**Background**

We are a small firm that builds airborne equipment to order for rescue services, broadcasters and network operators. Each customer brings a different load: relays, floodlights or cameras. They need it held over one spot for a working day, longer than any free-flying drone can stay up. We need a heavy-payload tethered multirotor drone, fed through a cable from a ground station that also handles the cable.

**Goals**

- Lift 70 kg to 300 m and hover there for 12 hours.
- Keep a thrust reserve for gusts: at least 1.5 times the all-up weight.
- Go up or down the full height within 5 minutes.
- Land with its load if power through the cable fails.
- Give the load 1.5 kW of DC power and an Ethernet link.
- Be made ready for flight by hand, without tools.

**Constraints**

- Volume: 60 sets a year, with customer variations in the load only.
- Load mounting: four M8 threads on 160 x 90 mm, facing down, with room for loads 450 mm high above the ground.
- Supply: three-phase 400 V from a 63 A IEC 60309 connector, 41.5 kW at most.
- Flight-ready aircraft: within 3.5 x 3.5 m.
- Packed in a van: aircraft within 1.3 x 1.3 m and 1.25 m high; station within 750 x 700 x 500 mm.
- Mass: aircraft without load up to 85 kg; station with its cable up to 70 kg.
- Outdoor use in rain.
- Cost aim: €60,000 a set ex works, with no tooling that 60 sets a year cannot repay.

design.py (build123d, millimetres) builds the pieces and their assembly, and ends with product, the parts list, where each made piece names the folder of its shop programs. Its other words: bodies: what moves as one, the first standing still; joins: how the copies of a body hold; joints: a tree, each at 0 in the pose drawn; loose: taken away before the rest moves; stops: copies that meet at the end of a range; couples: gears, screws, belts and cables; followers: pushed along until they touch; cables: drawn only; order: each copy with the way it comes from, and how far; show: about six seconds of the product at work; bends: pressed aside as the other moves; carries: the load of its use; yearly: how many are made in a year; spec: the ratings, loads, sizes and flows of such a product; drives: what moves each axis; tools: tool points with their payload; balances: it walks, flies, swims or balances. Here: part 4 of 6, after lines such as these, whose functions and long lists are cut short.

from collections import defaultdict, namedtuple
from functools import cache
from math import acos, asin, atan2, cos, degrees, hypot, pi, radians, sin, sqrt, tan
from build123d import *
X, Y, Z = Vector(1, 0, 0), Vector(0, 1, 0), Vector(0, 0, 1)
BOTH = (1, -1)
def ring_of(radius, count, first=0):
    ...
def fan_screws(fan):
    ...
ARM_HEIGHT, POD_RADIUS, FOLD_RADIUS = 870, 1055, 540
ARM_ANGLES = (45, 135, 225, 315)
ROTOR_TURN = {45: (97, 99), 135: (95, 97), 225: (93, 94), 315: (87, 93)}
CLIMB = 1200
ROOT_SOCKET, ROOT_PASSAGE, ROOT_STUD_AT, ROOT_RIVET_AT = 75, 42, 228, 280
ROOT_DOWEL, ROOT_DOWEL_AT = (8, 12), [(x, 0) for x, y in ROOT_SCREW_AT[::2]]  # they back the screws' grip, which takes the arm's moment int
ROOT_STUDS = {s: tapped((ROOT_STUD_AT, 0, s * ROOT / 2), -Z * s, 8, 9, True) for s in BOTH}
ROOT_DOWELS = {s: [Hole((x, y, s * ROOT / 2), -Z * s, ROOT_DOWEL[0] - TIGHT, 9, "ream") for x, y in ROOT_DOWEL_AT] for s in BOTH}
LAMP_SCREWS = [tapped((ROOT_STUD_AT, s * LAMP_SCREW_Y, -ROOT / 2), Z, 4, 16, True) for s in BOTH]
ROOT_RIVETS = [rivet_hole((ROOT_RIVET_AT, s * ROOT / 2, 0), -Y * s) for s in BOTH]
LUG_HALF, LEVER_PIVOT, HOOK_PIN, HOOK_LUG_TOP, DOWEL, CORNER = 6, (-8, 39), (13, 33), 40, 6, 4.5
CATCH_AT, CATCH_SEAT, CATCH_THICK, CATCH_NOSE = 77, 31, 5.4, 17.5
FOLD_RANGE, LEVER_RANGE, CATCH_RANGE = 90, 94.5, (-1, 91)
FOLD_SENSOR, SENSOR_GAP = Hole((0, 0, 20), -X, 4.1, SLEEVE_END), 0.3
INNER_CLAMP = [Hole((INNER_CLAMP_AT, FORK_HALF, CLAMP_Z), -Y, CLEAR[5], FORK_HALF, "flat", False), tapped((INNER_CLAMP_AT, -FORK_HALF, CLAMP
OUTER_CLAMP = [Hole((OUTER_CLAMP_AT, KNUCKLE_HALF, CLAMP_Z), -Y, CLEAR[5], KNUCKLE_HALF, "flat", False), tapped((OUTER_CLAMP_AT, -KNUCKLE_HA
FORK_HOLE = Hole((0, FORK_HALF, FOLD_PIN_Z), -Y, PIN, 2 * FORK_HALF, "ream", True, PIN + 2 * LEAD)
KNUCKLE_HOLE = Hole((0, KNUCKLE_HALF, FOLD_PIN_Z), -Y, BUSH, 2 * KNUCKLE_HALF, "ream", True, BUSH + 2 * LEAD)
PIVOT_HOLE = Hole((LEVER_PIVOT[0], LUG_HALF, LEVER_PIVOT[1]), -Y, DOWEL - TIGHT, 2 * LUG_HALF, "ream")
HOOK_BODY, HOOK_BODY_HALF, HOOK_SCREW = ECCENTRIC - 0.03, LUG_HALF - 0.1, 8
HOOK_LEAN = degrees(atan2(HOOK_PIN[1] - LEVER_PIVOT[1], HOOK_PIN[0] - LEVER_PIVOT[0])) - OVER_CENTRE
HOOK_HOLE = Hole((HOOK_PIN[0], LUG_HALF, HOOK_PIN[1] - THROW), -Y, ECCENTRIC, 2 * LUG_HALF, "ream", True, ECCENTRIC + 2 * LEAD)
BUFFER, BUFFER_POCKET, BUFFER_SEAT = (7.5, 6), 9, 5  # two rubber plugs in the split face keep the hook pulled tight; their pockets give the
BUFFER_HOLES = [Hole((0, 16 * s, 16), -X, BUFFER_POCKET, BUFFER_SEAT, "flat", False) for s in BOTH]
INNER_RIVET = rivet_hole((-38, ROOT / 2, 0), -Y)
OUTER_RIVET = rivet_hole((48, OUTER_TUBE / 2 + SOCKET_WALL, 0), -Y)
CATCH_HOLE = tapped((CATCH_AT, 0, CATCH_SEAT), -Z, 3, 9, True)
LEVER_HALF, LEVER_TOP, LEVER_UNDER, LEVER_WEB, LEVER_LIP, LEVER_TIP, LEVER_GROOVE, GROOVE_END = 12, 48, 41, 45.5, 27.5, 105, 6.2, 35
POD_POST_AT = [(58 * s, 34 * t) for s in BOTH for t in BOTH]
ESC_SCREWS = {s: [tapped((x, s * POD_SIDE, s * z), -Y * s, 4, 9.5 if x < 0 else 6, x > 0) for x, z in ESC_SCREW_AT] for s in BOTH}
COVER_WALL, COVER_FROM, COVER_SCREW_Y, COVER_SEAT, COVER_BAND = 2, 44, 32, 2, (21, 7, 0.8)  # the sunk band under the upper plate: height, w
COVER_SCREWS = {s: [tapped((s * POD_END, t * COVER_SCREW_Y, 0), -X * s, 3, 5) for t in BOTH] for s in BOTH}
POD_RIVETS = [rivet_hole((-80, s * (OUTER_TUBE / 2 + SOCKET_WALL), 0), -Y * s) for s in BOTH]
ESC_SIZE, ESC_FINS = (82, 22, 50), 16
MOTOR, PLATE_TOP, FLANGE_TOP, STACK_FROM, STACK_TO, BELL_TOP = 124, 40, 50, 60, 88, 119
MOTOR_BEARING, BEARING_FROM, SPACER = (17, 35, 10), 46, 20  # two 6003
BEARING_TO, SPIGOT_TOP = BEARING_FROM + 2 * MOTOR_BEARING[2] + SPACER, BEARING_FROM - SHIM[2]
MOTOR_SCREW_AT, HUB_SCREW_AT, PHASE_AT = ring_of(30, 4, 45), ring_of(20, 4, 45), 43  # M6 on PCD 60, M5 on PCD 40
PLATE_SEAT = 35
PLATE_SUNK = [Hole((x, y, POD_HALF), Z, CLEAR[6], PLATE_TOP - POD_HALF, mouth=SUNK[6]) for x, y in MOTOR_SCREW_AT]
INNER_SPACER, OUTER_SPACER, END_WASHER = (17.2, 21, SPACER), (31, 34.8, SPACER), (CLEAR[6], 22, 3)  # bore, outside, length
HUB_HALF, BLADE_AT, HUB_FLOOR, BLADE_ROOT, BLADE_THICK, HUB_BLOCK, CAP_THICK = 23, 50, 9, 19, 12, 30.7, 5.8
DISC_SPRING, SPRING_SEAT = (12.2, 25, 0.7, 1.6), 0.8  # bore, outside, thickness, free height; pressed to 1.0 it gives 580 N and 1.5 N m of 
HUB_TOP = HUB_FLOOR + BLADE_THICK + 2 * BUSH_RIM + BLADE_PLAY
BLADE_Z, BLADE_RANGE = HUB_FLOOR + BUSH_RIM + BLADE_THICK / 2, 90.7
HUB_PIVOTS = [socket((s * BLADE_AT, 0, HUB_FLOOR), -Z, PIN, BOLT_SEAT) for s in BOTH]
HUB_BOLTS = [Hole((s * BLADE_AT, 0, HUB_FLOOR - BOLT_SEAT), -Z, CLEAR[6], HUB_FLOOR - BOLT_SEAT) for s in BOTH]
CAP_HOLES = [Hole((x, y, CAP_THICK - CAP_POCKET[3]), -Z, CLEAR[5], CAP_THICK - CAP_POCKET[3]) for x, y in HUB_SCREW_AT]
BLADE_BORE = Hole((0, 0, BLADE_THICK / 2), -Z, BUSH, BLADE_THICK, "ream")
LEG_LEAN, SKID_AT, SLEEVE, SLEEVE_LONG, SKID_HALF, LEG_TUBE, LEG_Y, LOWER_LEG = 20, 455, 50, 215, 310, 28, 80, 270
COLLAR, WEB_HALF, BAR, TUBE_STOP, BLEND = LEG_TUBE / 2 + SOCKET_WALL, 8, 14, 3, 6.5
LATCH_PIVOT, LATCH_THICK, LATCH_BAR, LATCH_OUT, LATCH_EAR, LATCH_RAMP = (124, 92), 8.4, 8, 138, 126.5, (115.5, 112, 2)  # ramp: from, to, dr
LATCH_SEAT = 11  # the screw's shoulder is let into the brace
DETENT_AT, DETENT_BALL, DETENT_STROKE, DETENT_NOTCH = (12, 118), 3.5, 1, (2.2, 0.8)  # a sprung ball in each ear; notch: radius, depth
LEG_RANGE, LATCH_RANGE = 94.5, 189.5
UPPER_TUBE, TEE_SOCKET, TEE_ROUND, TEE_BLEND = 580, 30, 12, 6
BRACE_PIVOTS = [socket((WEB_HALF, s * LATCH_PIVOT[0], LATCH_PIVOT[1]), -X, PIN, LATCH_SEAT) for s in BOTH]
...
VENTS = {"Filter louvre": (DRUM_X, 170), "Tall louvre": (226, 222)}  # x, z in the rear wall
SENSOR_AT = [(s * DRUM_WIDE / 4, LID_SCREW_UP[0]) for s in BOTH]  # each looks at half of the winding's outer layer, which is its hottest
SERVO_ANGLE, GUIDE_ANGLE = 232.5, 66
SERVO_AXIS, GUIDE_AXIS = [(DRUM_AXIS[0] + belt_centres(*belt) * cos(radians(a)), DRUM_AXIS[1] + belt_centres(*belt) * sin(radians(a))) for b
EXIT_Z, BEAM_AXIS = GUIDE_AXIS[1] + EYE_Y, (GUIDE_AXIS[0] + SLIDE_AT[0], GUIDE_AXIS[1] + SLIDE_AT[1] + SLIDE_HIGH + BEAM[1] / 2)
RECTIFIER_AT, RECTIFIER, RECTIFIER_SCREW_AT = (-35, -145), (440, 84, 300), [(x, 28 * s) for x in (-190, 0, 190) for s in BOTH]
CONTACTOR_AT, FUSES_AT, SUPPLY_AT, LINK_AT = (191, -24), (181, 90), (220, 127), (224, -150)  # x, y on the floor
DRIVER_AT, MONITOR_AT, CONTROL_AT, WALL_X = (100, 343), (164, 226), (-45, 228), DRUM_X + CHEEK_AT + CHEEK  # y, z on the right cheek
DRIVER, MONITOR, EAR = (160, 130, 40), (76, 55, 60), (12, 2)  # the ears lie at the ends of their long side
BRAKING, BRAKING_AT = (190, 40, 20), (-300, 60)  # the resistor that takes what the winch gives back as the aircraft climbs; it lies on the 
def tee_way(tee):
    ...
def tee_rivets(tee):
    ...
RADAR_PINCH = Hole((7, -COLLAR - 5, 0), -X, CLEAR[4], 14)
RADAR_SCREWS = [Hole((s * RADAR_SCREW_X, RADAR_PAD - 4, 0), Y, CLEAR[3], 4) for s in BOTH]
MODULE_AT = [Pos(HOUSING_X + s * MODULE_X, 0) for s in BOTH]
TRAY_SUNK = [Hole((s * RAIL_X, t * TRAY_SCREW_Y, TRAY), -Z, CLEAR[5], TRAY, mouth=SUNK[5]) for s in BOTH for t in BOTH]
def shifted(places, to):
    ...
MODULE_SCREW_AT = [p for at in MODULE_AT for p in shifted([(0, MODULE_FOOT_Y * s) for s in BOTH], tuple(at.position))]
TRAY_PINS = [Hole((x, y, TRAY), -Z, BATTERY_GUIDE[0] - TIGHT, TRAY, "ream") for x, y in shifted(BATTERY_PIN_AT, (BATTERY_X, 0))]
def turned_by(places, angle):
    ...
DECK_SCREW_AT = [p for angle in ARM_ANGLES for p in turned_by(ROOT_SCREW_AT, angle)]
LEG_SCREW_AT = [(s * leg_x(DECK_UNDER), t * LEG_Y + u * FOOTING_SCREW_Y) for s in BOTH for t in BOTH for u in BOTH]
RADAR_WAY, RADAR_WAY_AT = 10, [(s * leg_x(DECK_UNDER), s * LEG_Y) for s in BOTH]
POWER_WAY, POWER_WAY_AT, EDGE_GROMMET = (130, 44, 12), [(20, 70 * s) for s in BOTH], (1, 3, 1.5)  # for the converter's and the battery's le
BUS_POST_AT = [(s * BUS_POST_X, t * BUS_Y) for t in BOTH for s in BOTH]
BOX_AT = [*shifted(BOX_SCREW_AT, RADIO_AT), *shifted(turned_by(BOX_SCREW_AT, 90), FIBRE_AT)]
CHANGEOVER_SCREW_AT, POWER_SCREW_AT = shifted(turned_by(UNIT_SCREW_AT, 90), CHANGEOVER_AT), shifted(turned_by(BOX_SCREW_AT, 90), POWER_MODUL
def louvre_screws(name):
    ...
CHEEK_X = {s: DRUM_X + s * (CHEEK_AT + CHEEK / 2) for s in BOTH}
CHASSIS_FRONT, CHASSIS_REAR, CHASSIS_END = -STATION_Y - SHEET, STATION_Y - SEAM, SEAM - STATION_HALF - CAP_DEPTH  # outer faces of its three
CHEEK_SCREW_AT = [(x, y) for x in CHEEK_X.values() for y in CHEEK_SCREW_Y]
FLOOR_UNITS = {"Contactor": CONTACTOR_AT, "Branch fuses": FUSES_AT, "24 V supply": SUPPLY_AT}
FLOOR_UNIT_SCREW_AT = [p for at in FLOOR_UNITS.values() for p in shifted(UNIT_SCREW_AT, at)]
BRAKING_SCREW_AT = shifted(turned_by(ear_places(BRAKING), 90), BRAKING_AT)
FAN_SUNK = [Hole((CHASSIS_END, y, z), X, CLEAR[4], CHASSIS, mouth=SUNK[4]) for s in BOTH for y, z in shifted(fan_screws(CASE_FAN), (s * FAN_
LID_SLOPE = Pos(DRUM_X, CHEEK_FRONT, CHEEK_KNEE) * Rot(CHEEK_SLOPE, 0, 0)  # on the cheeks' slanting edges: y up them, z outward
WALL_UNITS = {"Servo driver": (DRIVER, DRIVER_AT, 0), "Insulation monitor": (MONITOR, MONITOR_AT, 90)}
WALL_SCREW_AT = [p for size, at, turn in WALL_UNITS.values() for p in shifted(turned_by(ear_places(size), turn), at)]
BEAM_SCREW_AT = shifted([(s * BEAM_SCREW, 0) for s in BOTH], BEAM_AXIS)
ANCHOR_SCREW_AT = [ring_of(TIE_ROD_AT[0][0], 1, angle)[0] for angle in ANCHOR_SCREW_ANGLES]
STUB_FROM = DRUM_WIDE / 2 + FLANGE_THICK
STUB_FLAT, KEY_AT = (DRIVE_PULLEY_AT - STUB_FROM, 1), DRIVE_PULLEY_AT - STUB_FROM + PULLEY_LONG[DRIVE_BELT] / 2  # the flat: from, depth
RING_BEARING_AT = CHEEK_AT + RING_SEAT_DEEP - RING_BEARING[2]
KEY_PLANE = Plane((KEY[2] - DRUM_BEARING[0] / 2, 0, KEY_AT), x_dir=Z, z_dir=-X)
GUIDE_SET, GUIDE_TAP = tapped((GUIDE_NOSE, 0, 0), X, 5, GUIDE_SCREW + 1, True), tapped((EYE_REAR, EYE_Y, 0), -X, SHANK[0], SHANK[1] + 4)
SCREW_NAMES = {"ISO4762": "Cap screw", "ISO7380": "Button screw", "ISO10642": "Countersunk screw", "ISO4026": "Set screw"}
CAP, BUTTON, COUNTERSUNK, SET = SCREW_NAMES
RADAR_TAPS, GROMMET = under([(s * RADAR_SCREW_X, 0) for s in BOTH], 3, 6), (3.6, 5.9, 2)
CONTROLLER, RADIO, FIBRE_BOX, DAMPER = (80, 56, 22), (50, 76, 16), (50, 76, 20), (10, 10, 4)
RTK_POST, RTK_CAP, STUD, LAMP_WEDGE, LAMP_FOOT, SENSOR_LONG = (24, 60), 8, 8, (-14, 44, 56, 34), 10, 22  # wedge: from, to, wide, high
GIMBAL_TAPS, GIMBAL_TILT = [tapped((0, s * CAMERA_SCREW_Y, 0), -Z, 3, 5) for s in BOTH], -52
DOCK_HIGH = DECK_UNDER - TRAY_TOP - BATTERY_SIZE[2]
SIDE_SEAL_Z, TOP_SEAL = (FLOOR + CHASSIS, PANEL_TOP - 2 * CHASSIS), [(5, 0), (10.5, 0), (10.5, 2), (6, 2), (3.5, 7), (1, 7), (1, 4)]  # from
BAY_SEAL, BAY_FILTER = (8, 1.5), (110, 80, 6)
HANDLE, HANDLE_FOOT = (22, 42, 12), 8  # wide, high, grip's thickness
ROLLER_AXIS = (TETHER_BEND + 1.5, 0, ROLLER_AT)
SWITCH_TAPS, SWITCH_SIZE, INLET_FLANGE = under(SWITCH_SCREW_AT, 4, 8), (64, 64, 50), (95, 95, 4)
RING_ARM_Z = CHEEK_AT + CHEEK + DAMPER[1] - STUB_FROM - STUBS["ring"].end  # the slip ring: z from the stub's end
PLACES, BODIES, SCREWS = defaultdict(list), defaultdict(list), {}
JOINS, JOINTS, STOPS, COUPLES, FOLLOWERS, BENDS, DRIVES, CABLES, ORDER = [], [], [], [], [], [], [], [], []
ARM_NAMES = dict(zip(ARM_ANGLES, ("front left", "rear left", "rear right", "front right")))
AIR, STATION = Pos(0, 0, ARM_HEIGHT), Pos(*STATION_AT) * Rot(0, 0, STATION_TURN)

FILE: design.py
RED, BLACK, GREY = "red rubber", "black rubber", "grey rubber"


def facing(at, way, across=None):
    return Location(Plane(at, x_dir=across, z_dir=way))


def lifted(places, z):
    return [(x, y, z) for x, y in places]


def heads(holes, above):
    """Where the screws of these holes bear: so far before their mouths."""
    return [Vector(hole.at) - hole.way * above for hole in holes]

class Bench:
    """A group that is put together aside. Places and ways are given in its own frame; its copies belong to one body, unless they name another."""

    def __init__(self, name, frame, body, steps=None):
        self.name, self.frame, self.body, self.steps = name, frame, body, [] if steps is None else steps

    def seen_from(self, frame, body=None):
        return Bench(self.name, self.frame * frame, body or self.body, self.steps)

    def aside(self, name, frame=Location(), body=None):
        return Bench(name, self.frame * frame, body or self.body)

    def point(self, at):
        return list((self.frame * Pos(Vector(at))).position)

    def way(self, way):
        return list((Vector(self.point(way)) - self.frame.position).normalized())

    def copy(self, piece, at=Location(), body=None):
        PLACES[piece].append(self.frame * at)
        BODIES[body or self.body].append(f"{piece}-{len(PLACES[piece])}")
        return BODIES[body or self.body][-1]

    def step(self, copies, way=None, travel=0, **more):
        self.steps.append({"put": copies, **({"from": self.way(way), "travel": travel} if travel else {}), **more})
        return copies

    def set_down(self, copies, lift, way, travel):
        """They come in level, and are then set down."""
        return self.step(copies, path=[list(Vector(self.way(w)) * far) for w, far in ((Z, lift), (way, travel))])

    def put(self, piece, at=Location(), way=None, travel=0, body=None, **joins):
        """One copy in a step of its own; joins: glue=other, press=other and so on."""
        name = self.step([self.copy(piece, at, body)], way, travel)[0]
        JOINS.extend([name, other, kind] for kind, others in joins.items() for other in ([others] if isinstance(others, str) else others))
        return name

    def several(self, piece, places, way, travel=60, body=None, turn=1):
        return self.step([self.copy(piece, facing(at, way * turn), body) for at in places], way, travel)

    def screws(self, standard, d, long, places, way, body=None, room=30):
        SCREWS[f"{SCREW_NAMES[standard]} M{d}x{long}"] = f"{standard} M{d}x{long}"
        return self.several(f"{SCREW_NAMES[standard]} M{d}x{long}", places, way, long + room, body)

    def rivets(self, holes, host, at=Location()):
        for hole in holes:
            self.seen_from(at).put("Blind rivet", facing(hole.at, -hole.way), -hole.way, 30, stake=host)

    def dowels(self, piece, holes, deep, host):
        JOINS.extend([pin, host, "press"] for pin in self.several(piece, heads(holes, -deep), -holes[0].way, 30))

    def fan(self, name, piece, torque, rpm):
        """A bought fan, which blows along z."""
        parts = self.step([self.copy(piece), self.copy(f"{piece} rotor", body=name)], Z, 60)
        DRIVES.append({"joint": name, "by": parts, "rated": torque, "peak": 1.5 * torque, "speed": 6 * rpm})
        self.joint(name, self.body, (0, 0, 0), Z)

    def bearing(self, size, at, way, travel, inner_body, seat):
        rings = self.step([self.copy(f"Bearing {size} inner ring", at, inner_body), self.copy(f"Bearing {size} outer ring", at)], way, travel)
        JOINS.append([rings[1], seat, "press"])
        return rings[0]

    def clinch_nuts(self, d, places, way, sheet):
        JOINS.extend([nut, sheet, "press"] for nut in self.several(f"Clinch nut M{d}", places, way, 30))

    def earth(self, at, thick):
        """An earth screw of its own through a sheet; the place lies on the inner face, which is masked from the paint there."""
        stud = self.seen_from(at)
        stud.screws(BUTTON, 6, 12, [(0, 0, -thick)], -Z)
        for piece, z in (("Earth lug", 0), ("Lock washer", 2), ("Nut M6", 2.7)):
            stud.put(piece, Pos(0, 0, z), Z, 20)

    def bushes(self, piece, host, hole, join="press"):
        ends = (Vector(hole.at), -hole.way), (Vector(hole.at) + hole.way * hole.depth, hole.way)
        return [self.put(piece, facing(at, way), way, 20, **{join: host}) for at, way in ends]

    def hinge_pin(self, piece, hole):
        self.put(piece, facing(hole.at, -hole.way), -hole.way, hole.depth + 20)
        self.put("E-clip", facing(Vector(hole.at) + hole.way * (hole.depth + 0.125), hole.way, Z), -Z, 25)

    def fit(self, group, way=None, travel=0):
        ORDER.append({"group": group.name, "steps": group.steps})
        self.step(["@" + group.name], way, travel)

    def joint(self, name, on, at, axis, limits=None, kind="hinge", stops=(), **more):
        """The body of this name moves on another."""
        JOINTS.append({"name": name, "type": kind, "on": on, "moves": name, "at": self.point(at), "axis": self.way(axis), **({"range": list(limits)} if limits else {}), **more})
        STOPS.extend({"joint": name, "at": end, "between": list(pair)} for end, pair in zip(limits or (), stops))

    def at(self, point, way, body=None):
        """A point that a cable passes."""
        return [body or self.body, self.point(point), self.way(way)]


def cable(d, finish, *through):
    CABLES.append({"d": d, "finish": finish, "through": list(through)})


def build_motor(pod, name, blade, flip):
    motor, rotor_body = pod.aside(f"{name} motor", Rot(flip, 0, 0)), f"{name} rotor"
    turn = Rot(0, 0, ROTOR_TURN[next(a for a in ARM_ANGLES if name.startswith(ARM_NAMES[a]))][flip > 0] * cos(radians(flip)))
    base = motor.put("Motor base")
    stator = motor.put("Stator", Location(), Z, 50, glue=base)
    motor.bearing("6003", Pos(0, 0, BEARING_TO - MOTOR_BEARING[2]), -Z, 60, rotor_body, base)
    motor.put("Outer spacer", Pos(0, 0, BEARING_FROM + MOTOR_BEARING[2]), -Z, 50)
    motor.put("Inner spacer", Pos(0, 0, BEARING_FROM + MOTOR_BEARING[2]), -Z, 50, rotor_body)
    motor.bearing("6003", Pos(0, 0, BEARING_FROM), -Z, 30, rotor_body, base)
    rotor = motor.aside(f"{name} bell", turn, rotor_body)
    bell = rotor.put("Motor bell")
    magnets = rotor.put("Magnet ring", Location(), -Z, 50, glue=bell)
    rotor.put("Motor shaft", Location(), Z, 90, press=bell)
    motor.fit(rotor, Z, 70)
    motor.put("End washer", Pos(0, 0, BEARING_FROM - END_WASHER[2]), -Z, 20, rotor_body)
    motor.screws(CAP, 6, 12, [(0, 0, BEARING_FROM - END_WASHER[2])], -Z, rotor_body)
    motor.put("Shim", Pos(0, 0, SPIGOT_TOP), -Z, 20)
    motor.put("Motor plate", Location(), -Z, 30)
    motor.screws(COUNTERSUNK, 6, 20, heads(PLATE_SUNK, 0), -Z)
    side = pod.seen_from(Rot(flip, 0, 0))
    side.put("Speed controller", Location(), Y, 50)
    side.screws(CAP, 4, 30, heads(ESC_SCREWS[1], ESC_SIZE[1]), Y)
    side.fit(motor, Z, 40)
    side.screws(BUTTON, 5, 12, lifted(POD_POST_AT, PLATE_SEAT), Z)
    motor.joint(rotor_body, pod.body, (0, 0, BEARING_TO), -Z)
    DRIVES.append({"joint": rotor_body, "by": [stator, magnets], "rated": 16, "peak": 27, "speed": 15600})
    for x, y in ring_of(3, 3, 90):  # the phases
        cable(5, BLACK, side.at((x, PHASE_AT + y, ESC_SIZE[2] / 2), Z), side.at((x, PHASE_AT + y, STACK_FROM - 7), Z))

    propeller = rotor.aside(f"{name} propeller", Pos(0, 0, BELL_TOP))
    hub = propeller.put("Propeller hub")
    for letter, angle in zip("AB", (0, 180)):
        leaf = propeller.aside(f"{name} blade {letter}", Rot(0, 0, angle) * Pos(BLADE_AT, 0, BLADE_Z) * Rot(flip, 0, 0), f"{name} blade {letter}")
        copy = leaf.put(blade)
        bush = leaf.bushes("Blade bush", copy, BLADE_BORE, "glue")[flip > 0]
        propeller.fit(leaf, Z, 60)
        spring = propeller.put("Disc spring", Rot(0, 0, angle) * facing((BLADE_AT, 0, HUB_TOP + SPRING_SEAT), -Z), Z, 20)
        leaf.joint(leaf.body, rotor_body, (0, 0, 0), Z, (-BLADE_RANGE, BLADE_RANGE), stops=[(copy, hub)] * 2, holds_by=[spring, bush])
    propeller.put("Hub cap", Pos(0, 0, HUB_TOP), Z, 30)
    propeller.several("Blade bolt", heads(HUB_BOLTS, 0), Z)
    propeller.several("Lock nut M6", heads(HUB_PIVOTS, -HUB_FLOOR), -Z, 20)
    side.fit(propeller, Z, 60)
    side.seen_from(turn * Pos(0, 0, BELL_TOP + HUB_TOP)).screws(BUTTON, 5, 35, heads(CAP_HOLES, 0), Z, rotor_body)


ALONG_X = facing((0, 0, 0), X, -Z)  # lays a tube along x, with its y kept


def build_inner_arm(centre, angle):
    arm = centre.aside(f"{ARM_NAMES[angle]} root", Rot(0, 0, angle))
    root = arm.put("Root block")
    for side in BOTH:
        arm.dowels("Root dowel", ROOT_DOWELS[side], ROOT_DOWEL[1] - DECK, root)
    tube = arm.put("Inner arm tube", ALONG_X, X, 100, glue=root)
    arm.rivets(ROOT_RIVETS, root)
    end = arm.aside(f"{ARM_NAMES[angle]} fork", Pos(FOLD_RADIUS, 0, 0))
    sleeve = end.put("Inner sleeve")
    end.put("Fold sensor", facing(Vector(FOLD_SENSOR.at) - X * SENSOR_GAP, -X), X, 40, glue=sleeve)
    buffers = [end.put("Fold buffer", facing(at, X), X, 20, glue=sleeve) for at in heads(BUFFER_HOLES, -BUFFER_SEAT)]
    arm.fit(end, X, 80)
    JOINS.append([sleeve, tube, "clamp"])
    end = arm.seen_from(Pos(FOLD_RADIUS, 0, 0))
    end.screws(CAP, 5, 30, heads(INNER_CLAMP[:1], 0), Y)
    end.rivets([INNER_RIVET], sleeve)
    for side, fitted in ((1, angle in (45, 225)), (-1, angle in (45, 315))):
        if not fitted:
            arm.screws(SET, 8, 8, [ROOT_STUDS[side].at], Z * side)
    centre.fit(arm, Z, 90)
    return sleeve, buffers


def build_outer_arm(aircraft, angle, inner_sleeve, buffers):
    name = ARM_NAMES[angle]
    fold = aircraft.seen_from(AIR * Rot(0, 0, angle) * Pos(FOLD_RADIUS, 0, 0))
    pod = fold.aside(f"{name} arm", Pos(POD_RADIUS - FOLD_RADIUS, 0, 0), f"{name} arm")
    bracket = pod.put("Pod bracket")
    for side, piece in ((1, "Outer pod cover"), (-1, "Inner pod cover")):
        pod.put(piece, Rot(0, 0, 90 - 90 * side), X * side, 60)
        pod.screws(CAP, 3, 6, heads(COVER_SCREWS[side], COVER_SEAT), X * side)
    arm = pod.seen_from(Pos(FOLD_RADIUS - POD_RADIUS, 0, 0))
    tube = arm.put("Outer arm tube", ALONG_X, -X, 100, glue=bracket)
    pod.rivets(POD_RIVETS, bracket)
    knuckle = arm.aside(f"{name} knuckle")
    sleeve = knuckle.put("Outer sleeve")
    knuckle.bushes("Hinge bush", sleeve, KNUCKLE_HOLE)
    hook_pin = knuckle.put("Hook pin", facing((HOOK_PIN[0], 0, HOOK_HOLE.at[2]), Y, Z), Y, 40)
    knuckle.screws(SET, 4, HOOK_SCREW, [(HOOK_PIN[0] - HOOK_BODY / 2 - HOOK_SCREW, 0, HOOK_HOLE.at[2])], -X)
    BENDS.extend([buffer, sleeve] for buffer in buffers)
    arm.fit(knuckle, -X, 100)
    JOINS.append([sleeve, tube, "clamp"])
    arm.screws(CAP, 5, 20, heads(OUTER_CLAMP[:1], 0), Y)
    arm.rivets([OUTER_RIVET], sleeve)
    build_motor(pod, f"{name} upper", "Upper blade", 0)
    build_motor(pod, f"{name} lower", "Lower blade", 180)

    fold.fit(pod, X, 60)
    fold.hinge_pin("Arm pin", FORK_HOLE)
    lever = fold.put("Arm lever", Location(), Z.rotate(Axis.Y, -HOOK_LEAN), 40, f"{name} lever")
    fold.put("Dowel pin", facing((LEVER_PIVOT[0], -LEVER_HALF, LEVER_PIVOT[1]), Y), Y, 40, press=inner_sleeve)
    catch = fold.put("Safety catch", Pos(CATCH_HOLE.at), Y, 40, f"{name} catch")
    washer = fold.put("Wave washer M4", Pos(CATCH_AT, 0, CATCH_SEAT + CATCH_THICK), Y, 40, pod.body)
    fold.put("Catch screw", Pos(CATCH_HOLE.at), Z, 40, pod.body)
    free = {f"{name} catch": 90}
    fold.joint(pod.body, "frame", FORK_HOLE.at, Y, (0, FOLD_RANGE), stops=[(sleeve, inner_sleeve)] * 2, holds_by=[lever, hook_pin],
               after={**free, f"{name} lever": 60})
    fold.joint(f"{name} lever", "frame", PIVOT_HOLE.at, -Y, (0, LEVER_RANGE), stops=[(lever, hook_pin), (lever, inner_sleeve)], holds_by=[catch, lever], after=free)
    fold.joint(f"{name} catch", pod.body, CATCH_HOLE.at, Z, CATCH_RANGE, stops=[(catch, sleeve)] * 2, holds_by=[washer, catch])


def leg_frame(turn):
    knee = SLEEVE / 2 + LOWER_LEG * cos(radians(LEG_LEAN))
    return Rot(0, 0, turn) * Pos(leg_x(knee), 0, knee) * Rot(0, -LEG_LEAN, 0)


LEGS = {"front": (0, 1), "rear": (180, -1)}  # how it is turned, and the sign of its y in the aircraft's
CROSS_TEE_AT, RADAR_CLAMP_AT = Pos(0, 0, up_the_leg(CROSS_HEIGHT)) * Rot(0, -90, 0), Pos(0, LEG_Y, RADAR_AT)


def build_cradle(aircraft):
    """Cross tubes, rails and tees. Gives, for each leg and side, its tee."""
    tubes, tees = [], {}
    rails = aircraft.step([aircraft.copy("Payload rail", Pos(s * RAIL_X, 0, CROSS_HEIGHT)) for s in BOTH])
    for s in BOTH:
        tubes.append(aircraft.put("Cross tube", Pos(0, s * LEG_Y, CROSS_HEIGHT) * ALONG_X, X, 2 * CROSS_HALF, clamp=rails))
        for t in BOTH:
            aircraft.seen_from(Pos(t * RAIL_X, 0, CROSS_HEIGHT)).screws(CAP, 5, 20, [(0, s * (LEG_Y + 11), RAIL_PINCH_Z)], Y * s)
    aircraft.several("Payload post", [(s * RAIL_X, t * PAYLOAD_Y, PAYLOAD_Z + PAYLOAD_POST[1]) for s in BOTH for t in BOTH], -Z, turn=-1)
    for name, (turn, hand) in LEGS.items():
        for s in BOTH:
            leg = aircraft.seen_from(leg_frame(turn) * Pos(0, s * LEG_Y, 0) * CROSS_TEE_AT)
            way, tube = tee_way(CROSS_TEE), tubes[s * hand < 0]
            leg.put("Tee ring", facing(way * (CROSS_TEE.floor + TEE_SOCKET), way), -way, 60, glue=tube)
            tees[name, s] = leg.put("Cross tee", Location(), -way, 60, glue=tube)
            leg.rivets(tee_rivets(CROSS_TEE)[1:], tees[name, s])
    return tees


def build_upper_leg(aircraft, name, tees):
    turn, hand = LEGS[name]
    leg, tubes = aircraft.seen_from(leg_frame(turn)), {}
    for s in BOTH:
        side = leg.seen_from(Pos(0, s * LEG_Y, 0))
        tubes[s] = side.put("Upper leg tube", Location(), -Z, 320, glue=tees[name, s])
        side.rivets(tee_rivets(CROSS_TEE)[:1], tees[name, s], CROSS_TEE_AT)
        footing = side.put("Leg socket", Pos(0, 0, FOOTING_FROM), Z, 60, glue=tubes[s])
        side.rivets([FOOTING_RIVET], footing, Pos(0, 0, FOOTING_FROM))
    leg.seen_from(RADAR_CLAMP_AT).put("Grommet", facing((0, LEG_TUBE / 2 - GROMMET[2] - 0.4, 0), Y), Y, 20, glue=tubes[1])
    radar = leg.aside(f"{name} radar", RADAR_CLAMP_AT)
    JOINS.append([radar.put("Radar clamp"), tubes[1], "clamp"])
    radar.put("Radar", facing((0, RADAR_PAD, 0), Y, X), Y, 30)
    radar.screws(CAP, 3, 8, heads(RADAR_SCREWS, 0), -Y)
    leg.fit(radar, -Z, RADAR_AT + 40)
    radar = leg.seen_from(RADAR_CLAMP_AT)
    radar.screws(CAP, 4, 20, heads([RADAR_PINCH], 0), X)
    radar.several("Lock nut M4", heads([RADAR_PINCH], -RADAR_PINCH.depth), -X, 30)
    brace = leg.put(f"{name.capitalize()} leg brace", Location(), -Z, 120, glue=tubes.values())
    leg.rivets(BRACE_RIVETS, brace)
    return brace, tubes


def build_lower_leg(aircraft, name, brace, upper_tubes):
    leg, tubes = aircraft.seen_from(leg_frame(LEGS[name][0])), []
    lower = leg.aside(f"{name} leg", body=f"{name} leg")
    skid = lower.put("Skid tube", Pos(0, 0, -LOWER_LEG) * Rot(-90, 0, 0))
    for s in BOTH:
        at = Pos(0, s * LEG_Y, -LOWER_LEG) * Rot(0, 0, -90)
        tee = lower.put("Skid tee", at, Y * s, SKID_HALF, glue=skid)
        lower.put("Skid sleeve", facing((0, s * (LEG_Y + SKID_TEE.end), -LOWER_LEG), Y * s), Y * s, SLEEVE_LONG + 20, glue=skid)
        tubes.append(lower.put("Lower leg tube", Pos(0, s * LEG_Y, 0), Z, 60, glue=tee))
        lower.rivets(tee_rivets(SKID_TEE), tee, at)
    knee = lower.aside(f"{name} knee")
    knuckle = knee.put("Leg knuckle")
    knee.bushes("Hinge bush", knuckle, KNEE_PIN)
    balls = {}
    for s, letter in zip(BOTH, "AB"):
        plunger, body = knee.seen_from(facing((DETENT_AT[0], s * DETENT_AT[1], -BAR), -Z)), f"{name} detent {letter}"
        balls[s] = plunger.step([plunger.copy("Ball plunger"), plunger.copy("Ball plunger ball", body=body)], -Z, 30)[1]
        plunger.joint(body, lower.body, (0, 0, 0), -Z, (DETENT_NOTCH[1] - DETENT_STROKE, DETENT_NOTCH[1]), "slide")
    lower.fit(knee, Z, 60)
    JOINS.extend([knuckle, tube, "glue"] for tube in tubes)
    lower.rivets(KNEE_RIVETS, knuckle)
    leg.fit(lower, -Z, 60)
    leg.hinge_pin("Leg pin", BRACE_PIN)
    for s, hole, letter in zip(BOTH, BRACE_PIVOTS, "AB"):
        latch = leg.put("Leg latch", facing((WEB_HALF + (s < 0) * LATCH_THICK, 0, 0), X * s, Y * s), X, 40, f"{name} latch {letter}")
        leg.put("Wave washer M8", facing(Vector(hole.at) + X * LATCH_THICK, X), X, 30)
        leg.several("Latch screw", heads([hole], -LATCH_SEAT), X)
        leg.several("Nut M6", heads([hole], -2 * WEB_HALF), -X, 20)
        leg.joint(f"{name} latch {letter}", "frame", hole.at, X * s, (0, LATCH_RANGE), stops=[(latch, knuckle), (latch, upper_tubes[s])], holds_by=[balls[s], latch])
        FOLLOWERS.append({"joint": f"{name} detent {letter}", "between": [balls[s], latch], "toward": -1})
    leg.joint(lower.body, "frame", BRACE_PIN.at, Y, (0, LEG_RANGE), stops=[(knuckle, brace)] * 2, holds_by=[latch, knuckle],
              after={"climb": 300, **{f"{name} latch {letter}": 30 for letter in "AB"}})


def build_converter(aircraft):
    tray = aircraft.aside("converter", Pos(0, 0, TRAY_TOP))
    tray.dowels("Battery pin", [h._replace(at=(*h.at[:2], 0)) for h in TRAY_PINS], TRAY, tray.put("Tray", Pos(0, 0, -TRAY)))
    tray.put("Eye bolt", facing((*EYE_AT, -TRAY), -Z, X), -Z, 60)
    tray.several("Nut M8", lifted([EYE_AT], 0), Z)
    for piece, nut, at in (("Tether socket", "Socket nut M20", HV_AT), ("Payload socket", "Socket nut M20", PAYLOAD_POWER_AT), ("Data socket", "Socket nut M16", PAYLOAD_DATA_AT)):
        tray.several(piece, lifted([at], -TRAY), -Z)
        tray.several(nut, lifted([at], 0), Z)
    for at in MODULE_AT:
        tray.put("Converter module", at, Z, 60)
    tray.screws(BUTTON, 5, 12, lifted(MODULE_SCREW_AT, -TRAY), -Z)
    aircraft.fit(tray, Z, 80)
    tray = aircraft.seen_from(tray.frame)
    tray.screws(COUNTERSUNK, 5, 12, heads(TRAY_SUNK, -TRAY), Z)
    for piece, turn in (("Housing half", 0), ("Outlet half", 180)):
        tray.seen_from(Pos(HOUSING_X, 0) * Rot(0, 0, turn)).put(piece, Location(), -Y, 170)
    for s in BOTH:
        tray.screws(BUTTON, 4, 8, [(HOUSING_X + s * HOUSING_HALF[0], t * MODULE_SIDE_Y, z) for t in BOTH for z in MODULE_SIDE_Z], X * s)
    tray.put("Converter hood", Pos(HOUSING_X, 0, HOUSING_HIGH), Z, 40)
    tray.screws(BUTTON, 4, 8, [(HOUSING_X + s * MODULE_X, t * MODULE_TOP_Y, HOUSING_HIGH + HOOD_FLOOR) for s in BOTH for t in BOTH], Z)


SHACKLE_AT = Pos(*EYE_AT, TRAY_TOP - TRAY - SHACKLE_DROP)
GRIP_AT = SHACKLE_AT * Pos(0, 0, -SHACKLE[2])


def hook_on_tether(aircraft):
    """The grip takes the tether's pull into the eye; only a slack tail goes on to the plug."""
    hook = aircraft.aside("tether hook", body="shackle")
    shackle = hook.put("Shackle", SHACKLE_AT)
    grip = hook.step([hook.copy("Cable grip", GRIP_AT)], path=[[0, 0, 45], [0, 30, 0]])[0]
    aircraft.fit(hook, -Z, 40)
    aircraft.put("Shackle pin", SHACKLE_AT * facing((0, 0, 0), Y), Y, 40, "shackle")
    aircraft.joint("shackle", "frame", SHACKLE_AT.position, Y, slack=True)
    JOINS.append([grip, shackle, "linked"])
    aircraft.several("Tether plug", lifted([HV_AT], TRAY_TOP - TRAY - 4), -Z, 50)


BUS_FOOT = BARRIER[2] - DECK_TOP
BUS_TOP = BUS_FOOT + BUS_POST + BUS_SIZE[2]
BUS_TURNS = (180, 125, 90, 90, 90, 90, 55, 0)  # how the terminals lie on the plus bar; those on the minus bar mirror them


def mount_board(bench, piece, at, below):
    """A board on four standoffs, over a plate whose top is the place's z = 0."""
    board = bench.seen_from(at)
    for x, y in BOARD_SCREW_AT:
        board.put("Standoff", Pos(x, y), Z, 30)
    board.screws(BUTTON, 3, 8 if below > 3 else 6, lifted(BOARD_SCREW_AT, -below), -Z)
    board.put(piece, Pos(0, 0, BOARD_POST), Z, 40)
    board.screws(BUTTON, 3, 6, lifted(BOARD_SCREW_AT, BOARD_POST + BOARD), Z)


def build_centre(aircraft):
    centre, bottom = aircraft.aside("centre", AIR), -DECK_TOP - DECK
    lower_deck = centre.put("Lower deck", Pos(0, 0, bottom))
    for piece, places in (("Deck grommet", RADAR_WAY_AT), ("Edge grommet", POWER_WAY_AT)):
        for x, y in places:
            centre.put(piece, Pos(x, y, -DECK_TOP), Z, 20, glue=lower_deck)
    centre.put("Bus barrier", Pos(0, 0, -DECK_TOP), Z, 30)
    centre.several("Insulator", lifted(BUS_POST_AT, BUS_FOOT), Z, 30)
    centre.screws(BUTTON, 6, 12, lifted(BUS_POST_AT, bottom), -Z)
    for s in BOTH:
        centre.put("Busbar", Pos(0, s * BUS_Y, BUS_FOOT + BUS_POST), Z, 30)
        for x, turn in zip(BUS_STUDS, BUS_TURNS):
            centre.put("Ring terminal", Pos(x, s * BUS_Y, BUS_TOP) * Rot(0, 0, s * turn), Z, 30)
    centre.screws(BUTTON, 6, 12, lifted(BUS_POST_AT, BUS_TOP), Z)
    studs = [(x, s * BUS_Y) for s in BOTH for x in BUS_STUDS]
    centre.several("Lock washer", lifted(studs, BUS_TOP + 2), Z, 20)
    centre.screws(BUTTON, 6, 10, lifted(studs, BUS_TOP + 2.7), Z)
    for piece, at, places, d in (("Changeover unit", CHANGEOVER_AT, CHANGEOVER_SCREW_AT, 4), ("Power module", POWER_MODULE_AT, POWER_SCREW_AT, 3)):
        centre.put(piece, Pos(*at, -DECK_TOP) * Rot(0, 0, 90), Z, 40)
        centre.screws(BUTTON, d, 2 * d + 2, lifted(places, bottom), -Z)
    centre.put("Battery dock", Pos(*DOCK_AT, bottom - DOCK_HIGH), -Z, 30)
    centre.screws(BUTTON, 5, 12, lifted(shifted(DOCK_SCREW_AT, DOCK_AT), -DECK_TOP), Z)
    for piece, nut, places in (("Arming switch", "Socket nut M16", [KILL_AT]), ("Radio antenna", "Nut M6", AERIAL_AT)):
        centre.several(piece, lifted(places, bottom), -Z, 30)
        centre.several(nut, lifted(places, -DECK_TOP), Z, 30)
    sleeves = {angle: build_inner_arm(centre, angle) for angle in ARM_ANGLES}
    centre.screws(BUTTON, 6, 12, lifted(DECK_SCREW_AT, bottom), -Z)

    gimbal = centre.aside("gimbal", Pos(CAMERA_X, 0, bottom - DECK))
    gimbal.put("Camera plate", Pos(-CAMERA_X, 0, 0))
    base, yoke, camera = gimbal.step([gimbal.copy("Gimbal base"), gimbal.copy("Gimbal yoke", body="camera pan"), gimbal.copy("Gimbal camera", body="camera tilt")], -Z, 30)
    gimbal.screws(BUTTON, 3, 8, heads(GIMBAL_TAPS, DECK), Z)
    gimbal.joint("camera pan", "frame", (0, 0, 0), Z, (-60, 60))
    gimbal.joint("camera tilt", "camera pan", (0, 0, GIMBAL_TILT), Y, (-20, 90))
    DRIVES.extend({"joint": joint, "by": by, "rated": 0.05, "peak": 0.1, "speed": 120} for joint, by in (("camera pan", [base, yoke]), ("camera tilt", [yoke, camera])))
    centre.fit(gimbal, -Z, 40)
    centre.screws(BUTTON, 4, 8, lifted(CAMERA_FIX_AT, -DECK_TOP), Z)
    aircraft.fit(centre, Z, 160)

    centre = aircraft.seen_from(AIR)
    centre.screws(BUTTON, 6, 16, lifted(LEG_SCREW_AT, -DECK_TOP), Z)
    deck = centre.aside("upper deck", Pos(0, 0, DECK_TOP + DECK))
    deck.put("Upper deck", Pos(0, 0, -DECK))
    controller = deck.aside("flight controller")
    controller.put("Flight controller", Pos(0, 0, DAMPER[1]))
    controller.several("Damper", lifted(DAMPER_AT, 0), -Z, 30, turn=-1)
    deck.fit(controller, Z, 30)
    deck.put("Radio", Pos(*RADIO_AT), Z, 30)
    deck.put("Fibre converter", Pos(*FIBRE_AT) * Rot(0, 0, 90), Z, 30)
    deck.screws(BUTTON, 3, 8, lifted([*DAMPER_AT, *BOX_AT], -DECK), -Z)
    mount_board(deck, "Avionics board", Pos(*AVIONICS_AT) * Rot(0, 0, 90), DECK)
    deck.put("Antenna mast", Pos(*MAST_AT), Z, 40)
    deck.several("Nut M8", lifted([MAST_AT], -DECK), -Z, 30)
    socket = deck.aside("mast socket", Pos(*MAST_AT, MAST_LONG))
    socket.put("Mast socket", Pos(0, 0, SOCKET_NUT[1]))
    socket.put("Socket nut M8", Location(), -Z, 20)
    deck.fit(socket, Z, 30)
    centre.fit(deck, Z, 60)
    centre.screws(BUTTON, 6, 12, lifted(DECK_SCREW_AT, DECK_TOP + DECK), Z)

    lid = centre.aside("canopy")
    canopy = lid.put("Canopy")
    for x, y in BLOCK_AT:
        fixing = lid.aside(f"canopy block {len(PLACES['Insert']) + 1}", Pos(x, y, -DECK_TOP) * Rot(0, 0, 0 if y > 0 else 180))
        piece = fixing.put("Front canopy block" if x > 0 else "Rear canopy block")
        fixing.put("Insert", facing((0, 0, 0), -Z), -Z, 20, press=piece)  # melted in with a hot tip
        lid.fit(fixing, -Z, 50)
        JOINS.append([piece, canopy, "glue"])
    centre.fit(lid, Z, MAST_TOP - ARM_HEIGHT + 40)
    centre.screws(BUTTON, 4, 10, lifted(BLOCK_AT, bottom), -Z)
    centre.several("GNSS antenna", lifted([MAST_AT], MAST_TOP - PUCK[1] - ARM_HEIGHT), Z, 30)
    centre.several("RTK antenna", lifted(turned_by([(ROOT_STUD_AT, 0), (-ROOT_STUD_AT, 0)], ARM_ANGLES[0]), DECK_TOP), Z, 80)
    for angle in (45, 315):
        arm = centre.seen_from(Rot(0, 0, angle))
        arm.put("Arm lamp", Pos(ROOT_STUDS[-1].at), -Z, 12)
        arm.screws(CAP, 4, 20, heads(LAMP_SCREWS, LAMP_FOOT), -Z)
    return sleeves


def build_aircraft(floor):
    """Every screw of the aircraft that has no lock nut is set with thread locker."""
    aircraft = floor.aside("aircraft", body="frame")
    tees = build_cradle(aircraft)
    build_converter(aircraft)
    braces = {name: build_upper_leg(aircraft, name, tees) for name in LEGS}
    for name in LEGS:
        build_lower_leg(aircraft, name, *braces[name])
    for angle, fork in build_centre(aircraft).items():
        build_outer_arm(aircraft, angle, *fork)
    tray = aircraft.seen_from(Pos(BATTERY_X, 0, TRAY_TOP))
    tray.put("Battery", Location(), -Y, BATTERY_SIZE[1] + 60)
    tray.screws(BUTTON, 5, 12, lifted(BATTERY_SCREW_AT, -TRAY), -Z)
    hook_on_tether(aircraft)
    floor.fit(aircraft, Z, CLIMB)

def on_axis(axis, x=0, side=-1, angle=0):
    """A place on a shaft of the winch, so far toward the given side, which its z points to; its x lies at an angle from the station's y."""
    return facing((DRUM_X + side * x, *axis), X * side, Y.rotate(Axis.X, angle))


def build_drum(station):
    """Gives the drum and its two stubs."""
    drum, stubs = station.aside("drum", body="drum"), {}
    ends = {side: drum.seen_from(on_axis(DRUM_AXIS, DRUM_WIDE / 2, side)) for side in BOTH}
    ends[-1].put("Intake flange")
    inside = ends[-1].seen_from(Rot(180, 0, 0))
    inside.put("Fan bulkhead", Location(), Z, 30)
    inside.seen_from(Pos(0, 0, sum(BULKHEAD[:2]))).fan("drum fan", "Drum fan", 0.03, 8000)
    ends[-1].screws(BUTTON, 4, 30, lifted(fan_screws(DRUM_FAN), FLANGE_THICK), Z)
    core = drum.put("Drum core", on_axis(DRUM_AXIS, side=1, angle=NOTCH_TURN), X, 80)
    closed = ends[1].aside("anchor flange")
    closed.put("Drum flange")
    closed.put("Tether anchor", Location(), -Z, 30)
    closed.screws(CAP, 4, 20, lifted(ANCHOR_SCREW_AT, -ANCHOR), -Z)
    ends[1].fit(closed, Z, 40)
    ends[1].several("Tie rod", lifted(TIE_ROD_AT, (TIE_ROD - DRUM_WIDE) / 2), Z, TIE_ROD + 20)
    for side, piece, kind in ((-1, "Drive stub", "drive"), (1, "Slip ring stub", "ring")):
        ends[side].several("Lock nut M6", lifted(TIE_ROD_AT, FLANGE_THICK), Z, 20)
        stubs[side] = ends[side].put(piece, Pos(0, 0, FLANGE_THICK), Z, 30)
        ends[side].screws(BUTTON, 5, 12, lifted(STUBS[kind].screws, FLANGE_THICK + STUBS[kind].thick), Z)
    JOINS.append([drum.step([drum.copy("Tether", on_axis(DRUM_AXIS))], in_place="wound")[0], core, "linked"])
    return drum, stubs


def build_guide(station):
    """Gives the level wind, its nut, its screw and its carriage."""
    guide, slide_at = station.aside("cable guide", on_axis(GUIDE_AXIS, side=1), "guide"), facing((SLIDE_AT[0], SLIDE_AT[1] + SLIDE_HIGH, 0), -Y, Z)
    nut, screw = guide.step([guide.copy("Guide nut", Pos(0, 0, -GUIDE_WIDE / 2)), guide.copy("Guide screw", Rot(180, 0, 0), "guide screw")])
    guide.put("Cable guide", Location(), Z, CHEEK_AT + 50)
    guide.screws(SET, 5, GUIDE_SCREW, [GUIDE_SET.at], -X)
    slide = guide.seen_from(slide_at)
    carriage = slide.put("Guide carriage", Location(), -Z, 30)
    slide.screws(CAP, 4, 20, lifted(SLIDE_SCREW_AT, SLIDE_HIGH - SLIDE_FLANGE[2]), -Z)
    beam = guide.aside("guide beam", slide_at, "station")
    beam.put("Guide beam")
    beam.put("Guide rail", Location(), Z, 30)
    beam.screws(CAP, 4, 20, [(x, 0, SLIDE_RAIL[1] - SLIDE_SINK[1]) for x in SLIDE_HOLES], Z)
    guide.fit(beam, Z, CHEEK_AT + 50)
    return guide, nut, screw, carriage


def on_wall(at, turn=0):
    return facing((WALL_X, *at), X, Y.rotate(Axis.X, turn))


WINCH_EARTH = on_wall(WINCH_EARTH_AT, 180)


def build_winch(station):
    (drum, stubs), (guide, nut, screw, carriage) = build_drum(station), build_guide(station)
    winch, cheeks = station.aside("winch"), {}
    for side, name, size, seat in ((-1, "Left", "6804", CHEEK_AT), (1, "Right", "6816", RING_BEARING_AT)):
        cheek = station.aside(f"{name.lower()} cheek")
        cheeks[side] = cheek.put(f"{name} cheek", facing((DRUM_X + side * CHEEK_AT - (side < 0) * CHEEK, 0, 0), X, Y))
        inner_ring = cheek.bearing(size, on_axis(DRUM_AXIS, seat, side), -X * side, 30, "drum", cheeks[side])
        JOINS.append([cheek.bearing("6801", on_axis(GUIDE_AXIS, CHEEK_AT, side), -X * side, 30, "guide screw", cheeks[side]), screw, "press"])
        if side < 0:
            JOINS.append([inner_ring, stubs[side], "press"])
            motor = cheek.seen_from(on_axis(SERVO_AXIS, CHEEK_AT))
            servo, shaft = motor.step([motor.copy("Winch servo", Rot(180, 0, 0)), motor.copy("Winch servo shaft", body="servo shaft")], -Z, 60)
            motor.screws(CAP, 5, 25, lifted(SERVO_SCREW_AT, -SERVO_FLANGE), -Z, room=SERVO_LONG)
            motor.several("Washer M5", lifted(SERVO_SCREW_AT, CHEEK), Z, 30)
            motor.several("Lock nut M5", lifted(SERVO_SCREW_AT, CHEEK + 1), Z, 30)
            winch.fit(cheek)
            winch.fit(drum, X, 300)
            winch.fit(guide, X, 450)
        else:
            cheek.clinch_nuts(4, [(WALL_X - CHEEK_WEB, *at) for at in WALL_SCREW_AT], -X, cheeks[side])
            for at in SERVO_WAY_AT:
                cheek.put("Deck grommet", on_wall(at), X, 20, glue=cheeks[side])
            cheek.earth(WINCH_EARTH, CHEEK_WEB)
            mount_board(cheek, "Control board", on_wall(CONTROL_AT, 90), CHEEK_WEB)
            winch.fit(cheek, X, 40)
        winch.screws(BUTTON, 6, 20, [(DRUM_X + side * (CHEEK_AT + CHEEK), *at) for at in BEAM_SCREW_AT], X * side)

    ring = winch.seen_from(on_axis(DRUM_AXIS, STUB_FROM + STUBS["ring"].end, 1))
    ring.several("Damper", lifted(RING_STAY_AT, RING_ARM_Z), Z, 30, turn=-1)
    ring.step([ring.copy("Slip ring"), ring.copy("Slip ring rotor", body="drum"), ring.copy("Junction box", body="drum")], Z, RING_BODY[1] + JUNCTION[0] + 40)
    ring.screws(BUTTON, 4, 12, lifted(RING_SCREW_AT, RING_FLANGE[1]), Z, "drum")
    ring.screws(BUTTON, 3, 6, lifted(RING_STAY_AT, RING_ARM_Z + RING_ARM[1]), Z)
    for piece, (size, at, turn) in WALL_UNITS.items():
        winch.put(piece, on_wall(at, turn), X, 30)
    winch.screws(BUTTON, 4, 8, [(WALL_X + EAR[1], *at) for at in WALL_SCREW_AT], X)
    winch.seen_from(on_axis(DRUM_AXIS, STUB_FROM), "drum").put("Key", Location(KEY_PLANE), -X, 20)
    for kind, belt, x, angle, axis, bore, body in (("Drive", DRIVE_BELT, DRIVE_PULLEY_AT, SERVO_ANGLE, SERVO_AXIS, SERVO_SHAFT, "servo shaft"),
                                                   ("Guide", GUIDE_BELT, GUIDE_PULLEY_AT, GUIDE_ANGLE, GUIDE_AXIS, SCREW_BEARING[0], "guide screw")):
        pulleys = []
        for teeth, at, d, turning in ((belt[0], DRUM_AXIS, DRUM_BEARING[0], "drum"), (belt[1], axis, bore, body)):
            wheel = winch.seen_from(on_axis(at, x), turning)
            pulleys.append(wheel.put(f"Pulley {teeth}T", Location(), Z, 70))
            wheel.screws(SET, 5, 6, [(d / 2 - STUB_FLAT[1] + 6, 0, PULLEY_HUB / 2)], X)
        copy = winch.step([winch.copy(f"{kind} belt", on_axis(DRUM_AXIS, x + (PULLEY_HUB + PULLEY_LONG[belt]) / 2, angle=angle))], in_place="threaded")[0]  # it slides on with its two pulleys
        COUPLES.append({"follows": body, "drive": "drum", "between": pulleys[::-1], "belt": copy})
    for body, axis in (("drum", DRUM_AXIS), ("servo shaft", SERVO_AXIS), ("guide screw", GUIDE_AXIS)):
        station.joint(body, "station", (DRUM_X, *axis), X)
    station.joint("guide", "station", (DRUM_X, *GUIDE_AXIS), X, (-GUIDE_TRAVEL, GUIDE_TRAVEL), "slide", [(carriage, cheeks[-1]), (carriage, cheeks[1])])
    # The screw's crossed grooves turn the guide back 2 short of each cheek; the ratio holds for one pass
    COUPLES.append({"follows": "guide", "drive": "guide screw", "ratio": GUIDE_LEAD / 360, "between": [nut, screw], "unit": True})
    # 15 to 1. Rated, it pulls 215 N on the bare core and 115 N on the full drum; the brake holds 250 N, and the driver limits the peak to spare the belt
    DRIVES.append({"joint": "drum", "by": [servo, shaft], "rated": 17, "peak": 20, "speed": 1200, "brake": True})
    lid = winch.aside("winch cover")
    lid.put("Winch cover")
    lid.seen_from(LID_SLOPE).several("Winding sensor", lifted(SENSOR_AT, 0), -Z, 30)
    lid.seen_from(LID_SLOPE).several("Socket nut M16", lifted(SENSOR_AT, LID), Z, 30)
    winch.seen_from(LID_SLOPE).fit(lid, Z, 60)
    winch.screws(BUTTON, 4, 8, [(x, CHEEK_FRONT - LID, z) for x in CHEEK_X.values() for z in LID_SCREW_Z], -Y)
    winch.seen_from(LID_SLOPE).screws(BUTTON, 4, 8, [(x - DRUM_X, LID_SCREW_UP[1], LID) for x in CHEEK_X.values()], Z)
    winch.screws(BUTTON, 4, 8, [(x, y, CHEEK_TOP + LID) for x in CHEEK_X.values() for y in LID_SCREW_Y], Z)
    station.fit(winch, Z, 450)
    station.screws(BUTTON, 5, 12, lifted(CHEEK_SCREW_AT, STATION_FOOT), -Z)


def on_bay(at, x=BAY_X):
    return facing((x, *at), X, Y)


def build_bay(station):
    bay, back = station.aside("bay"), BAY_X - BAY_SHEET
    panel = bay.put("Bay panel")
    JOINS.extend([nut, panel, "press"] for nut in bay.set_down([bay.copy("Clinch nut M5", Pos(*at, FLOOR + BAY_SHEET)) for at in BAY_FOOT_AT], 10, X, 100))
    bay.clinch_nuts(4, [(back, y, z) for y, z in shifted(INLET_SCREW_AT, INLET_AT)], -X, panel)
    bay.step([bay.copy("Emergency stop", on_bay(STOP_AT)), bay.copy("Emergency stop head", on_bay(STOP_AT), "stop button")], X, 110)
    bay.several("Stop button ring", [(back, *STOP_AT)], -X, 70)
    bay.joint("stop button", "station", (BAY_X, *STOP_AT), -X, (0, 5), "slide", holds_by=["Emergency stop-1", "Emergency stop head-1"])
    switch, spindle = bay.step([bay.copy("Main switch", on_bay(SWITCH_AT, back) * Rot(180, 0, 0)), bay.copy("Main switch spindle", on_bay(SWITCH_AT), "main switch")], -X, 50)
    bay.screws(BUTTON, 4, 8, [(BAY_X, y, z) for y, z in shifted(SWITCH_SCREW_AT, SWITCH_AT)], X)
    bay.put("Switch handle", on_bay(SWITCH_AT), X, 60, "main switch", press=spindle)
    bay.joint("main switch", "station", (BAY_X, *SWITCH_AT), X, (0, 90), holds_by=[switch, spindle])
    bay.put("Bay filter", facing((back, *BAY_VENT_AT), -X, Y), -X, 20, glue=panel)
    bay.put("Mains inlet", on_bay(INLET_AT), X, 130)
    bay.screws(BUTTON, 4, 10, [(BAY_X + INLET_FLANGE[2], y, z) for y, z in shifted(INLET_SCREW_AT, INLET_AT)], X)
    bay.several("Data socket", [(BAY_X, *at) for at in DATA_AT], X, 80)
    bay.several("Socket nut M16", [(back, *at) for at in DATA_AT], -X, 40)
    bay.put("Earth lug", facing((back, *EARTH_AT), -X, -Y), -X, 20)
    bay.put("Lock washer", facing((back - 2, *EARTH_AT), -X), -X, 20)
    bay.several("Earth stud", [(back - 2.7, *EARTH_AT)], -X, 50)
    bay.several("Nut M6", [(BAY_X, *EARTH_AT)], X, 70)
    station.fit(bay, Z, 400)
    station.screws(BUTTON, 5, 8, lifted(BAY_FOOT_AT, STATION_FOOT), -Z)


SLOPE_AT = Pos(0, (RIDGE - STATION_Y) / 2, (EAVE + ROOF) / 2) * Rot(SLOPE, 0, 0)
CASE_FANS = {"front fan": -1, "rear fan": 1}
FLOOR_EARTH, COVER_EARTH = facing((*FLOOR_EARTH_AT, FLOOR), Z, Y), facing((COVER_EARTH_AT[0], STATION_Y, COVER_EARTH_AT[1]), -Y, -Z)
UNIT_EARTH = facing((*UNIT_EARTH_AT, FLOOR), Z, Y)
OUTLET = facing((DRUM_X, GUIDE_AXIS[0] + EYE_REAR, EXIT_Z), Y, -Z)


def build_station(floor):
    station = floor.aside("ground station", STATION)
    chassis = station.put("Chassis")
    station.clinch_nuts(5, lifted(FOOT_AT, FLOOR), Z, chassis)
    station.clinch_nuts(4, [(x, CHASSIS_REAR - CHASSIS, COVER_SCREW_Z) for x in REAR_SCREW_X], -Y, chassis)
    station.clinch_nuts(4, [(CHASSIS_END + CHASSIS, s * END_SCREW_Y, COVER_SCREW_Z) for s in BOTH], X, chassis)
    station.earth(FLOOR_EARTH, CHASSIS)
    station.earth(UNIT_EARTH, CHASSIS)
    for x, z in LAMP_AT:
        station.put("Status lamp", facing((x, CHASSIS_FRONT, z), -Y, Z), -Y, 30, snap=chassis)
    station.clinch_nuts(4, [(s * PULL_SCREW_X, CHASSIS_FRONT + CHASSIS, PULL_Z) for s in BOTH], Y, chassis)
    station.put("Flush pull", facing((0, CHASSIS_FRONT, PULL_Z), -Y, X), -Y, 40)
    station.screws(BUTTON, 4, 8, [(s * PULL_SCREW_X, CHASSIS_FRONT - 2, PULL_Z) for s in BOTH], -Y)
    station.clinch_nuts(4, lifted(BRAKING_SCREW_AT, STATION_FOOT), -Z, chassis)
    station.put("Braking resistor", Pos(*BRAKING_AT, FLOOR) * Rot(0, 0, 90), Z, 250)
    station.screws(BUTTON, 4, 8, lifted(BRAKING_SCREW_AT, FLOOR + EAR[1]), Z)
    for name, s in CASE_FANS.items():
        station.seen_from(facing((CHASSIS_END + CHASSIS, s * FAN_Y, FAN_Z), X, Y)).fan(name, "Fan", 0.035, 4800)
    station.screws(COUNTERSUNK, 4, 12, heads(FAN_SUNK, 0), -X)
    station.clinch_nuts(4, [(x, STAY_SCREW_Y, PANEL_TOP - CHASSIS) for x in CHEEK_X.values()], -Z, chassis)
    station.put("Top seal", facing((-PANEL_HALF, CHASSIS_FRONT, PANEL_TOP), X, Y), Z, 20, glue=chassis)
    for s, z in zip(BOTH, SIDE_SEAL_Z):
        station.put("Side seal", facing((s * PANEL_HALF, CHASSIS_FRONT + CHASSIS, z), Z * s, X * s), Y, 20, glue=chassis)
    station.put("Floor seal", facing((DRUM_X - CHEEK_AT, CHEEK_FRONT - LID / 2, FLOOR), X, Y), Z, 20, glue=chassis)
    build_winch(station)
    station.put("Rectifier", Pos(*RECTIFIER_AT, FLOOR), Z, 450)
    station.screws(BUTTON, 5, 12, lifted(shifted(RECTIFIER_SCREW_AT, RECTIFIER_AT), STATION_FOOT), -Z)
    for x in CHEEK_X.values():
        station.put("Front stay", Pos(x, 0, PANEL_TOP), Z, 150)
    station.screws(BUTTON, 4, 10, [(x, STAY_SCREW_Y, PANEL_TOP + CHASSIS) for x in CHEEK_X.values()], Z)
    station.seen_from(LID_SLOPE).screws(BUTTON, 4, 12, [(x - DRUM_X, LID_SCREW_UP[0], LID + CHASSIS) for x in CHEEK_X.values()], Z)
    for piece, at in FLOOR_UNITS.items():
        station.set_down([station.copy(piece, Pos(*at, FLOOR))], 20, X, 200)
    station.screws(BUTTON, 4, 8, lifted(FLOOR_UNIT_SCREW_AT, STATION_FOOT), -Z)
    station.put("Fibre converter", Pos(*LINK_AT, FLOOR), Z, 30)
    station.screws(BUTTON, 3, 6, lifted(shifted(BOX_SCREW_AT, LINK_AT), STATION_FOOT), -Z)
    build_bay(station)
    station.several("Rubber foot", lifted(FOOT_AT, STATION_FOOT), -Z, 30, turn=-1)
    station.screws(BUTTON, 5, 10, lifted(FOOT_AT, STATION_FOOT - 3.4), -Z)

    cover = station.aside("cover")
    hood = cover.put("Station hood")
    cap = cover.put("Bay end cap", Location(), X, 40, weld=hood)
    cover.put("Fan end cap", Location(), -X, 40, weld=hood)
    cover.put("Bay seal", facing((STATION_HALF + CAP_DEPTH - BAY_SEAL[1], 0, 0), X, Y), -X, 20, glue=cap)
    screen = cover.aside("screen", SLOPE_AT * Pos(0, 0, SHEET))
    case, glass = screen.step([screen.copy("Touch screen"), screen.copy("Screen glass")])
    JOINS.append([case, glass, "glue"])
    screen.put("Screen gasket", Location(), -Z, 40, glue=case)
    cover.seen_from(SLOPE_AT).fit(screen, Z, 60)
    cover.seen_from(SLOPE_AT).screws(BUTTON, 3, 6, lifted(SCREEN_SCREW_AT, 0), -Z)
    for name, at in (("Filter louvre", facing((-STATION_HALF - CAP_DEPTH - SHEET, 0, FAN_Z), -X, -Y)), *[(name, facing((x, STATION_Y + SHEET, z), Y, -X)) for name, (x, z) in VENTS.items()]):
        vent = cover.seen_from(at)
        vent.put(name, Location(), Z, 30)
        vent.screws(BUTTON, 4, 8, lifted(louvre_screws(name), -SHEET), -Z)
    lips = cover.put("Slot seal", facing((DRUM_X, STATION_Y + SHEET, EXIT_Z), Y, X), Y, 30, glue=hood)
    cover.earth(COVER_EARTH, SHEET)
    station.fit(cover, Z, 450)
    station.screws(BUTTON, 4, 8, [(x, STATION_Y + SHEET, COVER_SCREW_Z) for x in REAR_SCREW_X], Y)
    station.screws(BUTTON, 4, 8, [(-STATION_HALF - CAP_DEPTH - SHEET, s * END_SCREW_Y, COVER_SCREW_Z) for s in BOTH], -X)
    for x in CHEEK_X.values():  # the rear grips also take the strap of a ground anchor
        station.put("Handle", facing((x, STATION_Y + SHEET, sum(HANDLE_Z) / 2), Y, Z), Y, 30)
    station.screws(CAP, 6, 20, [(x, STATION_Y + SHEET + HANDLE_FOOT, z) for x in CHEEK_X.values() for z in HANDLE_Z], Y)
    outlet = station.seen_from(OUTLET, "guide")
    shank = outlet.step([outlet.copy("Fairlead shank"), outlet.copy("Fairlead block", body="swivel"), outlet.copy("Cable roller", facing(ROLLER_AXIS, Y), "roller")], Z, 60)[0]
    BENDS.append([lips, shank])
    outlet.joint("swivel", "guide", (0, 0, 0), Z, slack=True)
    outlet.joint("roller", "swivel", ROLLER_AXIS, Y)
    floor.fit(station)


# ======== Wiring
# Where a lead ends on a bought unit, it ends in that unit's own plug or terminal, which is not drawn
# Leads are drawn through tubes, mast and grommets with bare crimp contacts; the plug's housing goes on afterwards.
TWIST = (FOLD_RADIUS + 90, POD_RADIUS - 110, 14, 3)  # from, to, radius, turns: an arm's leads lie in a loose twist, which gives 96 for the 49 that its fold takes


def plug(board, places, name, shift=0):
    return board.at((places[name][0] + shift, places[name][1], BOARD_POST + BOARD + PLUG_HIGH), Z)


def backward(*through):
    return [[body, point, [-c for c in way]] for body, point, way in reversed(through)]
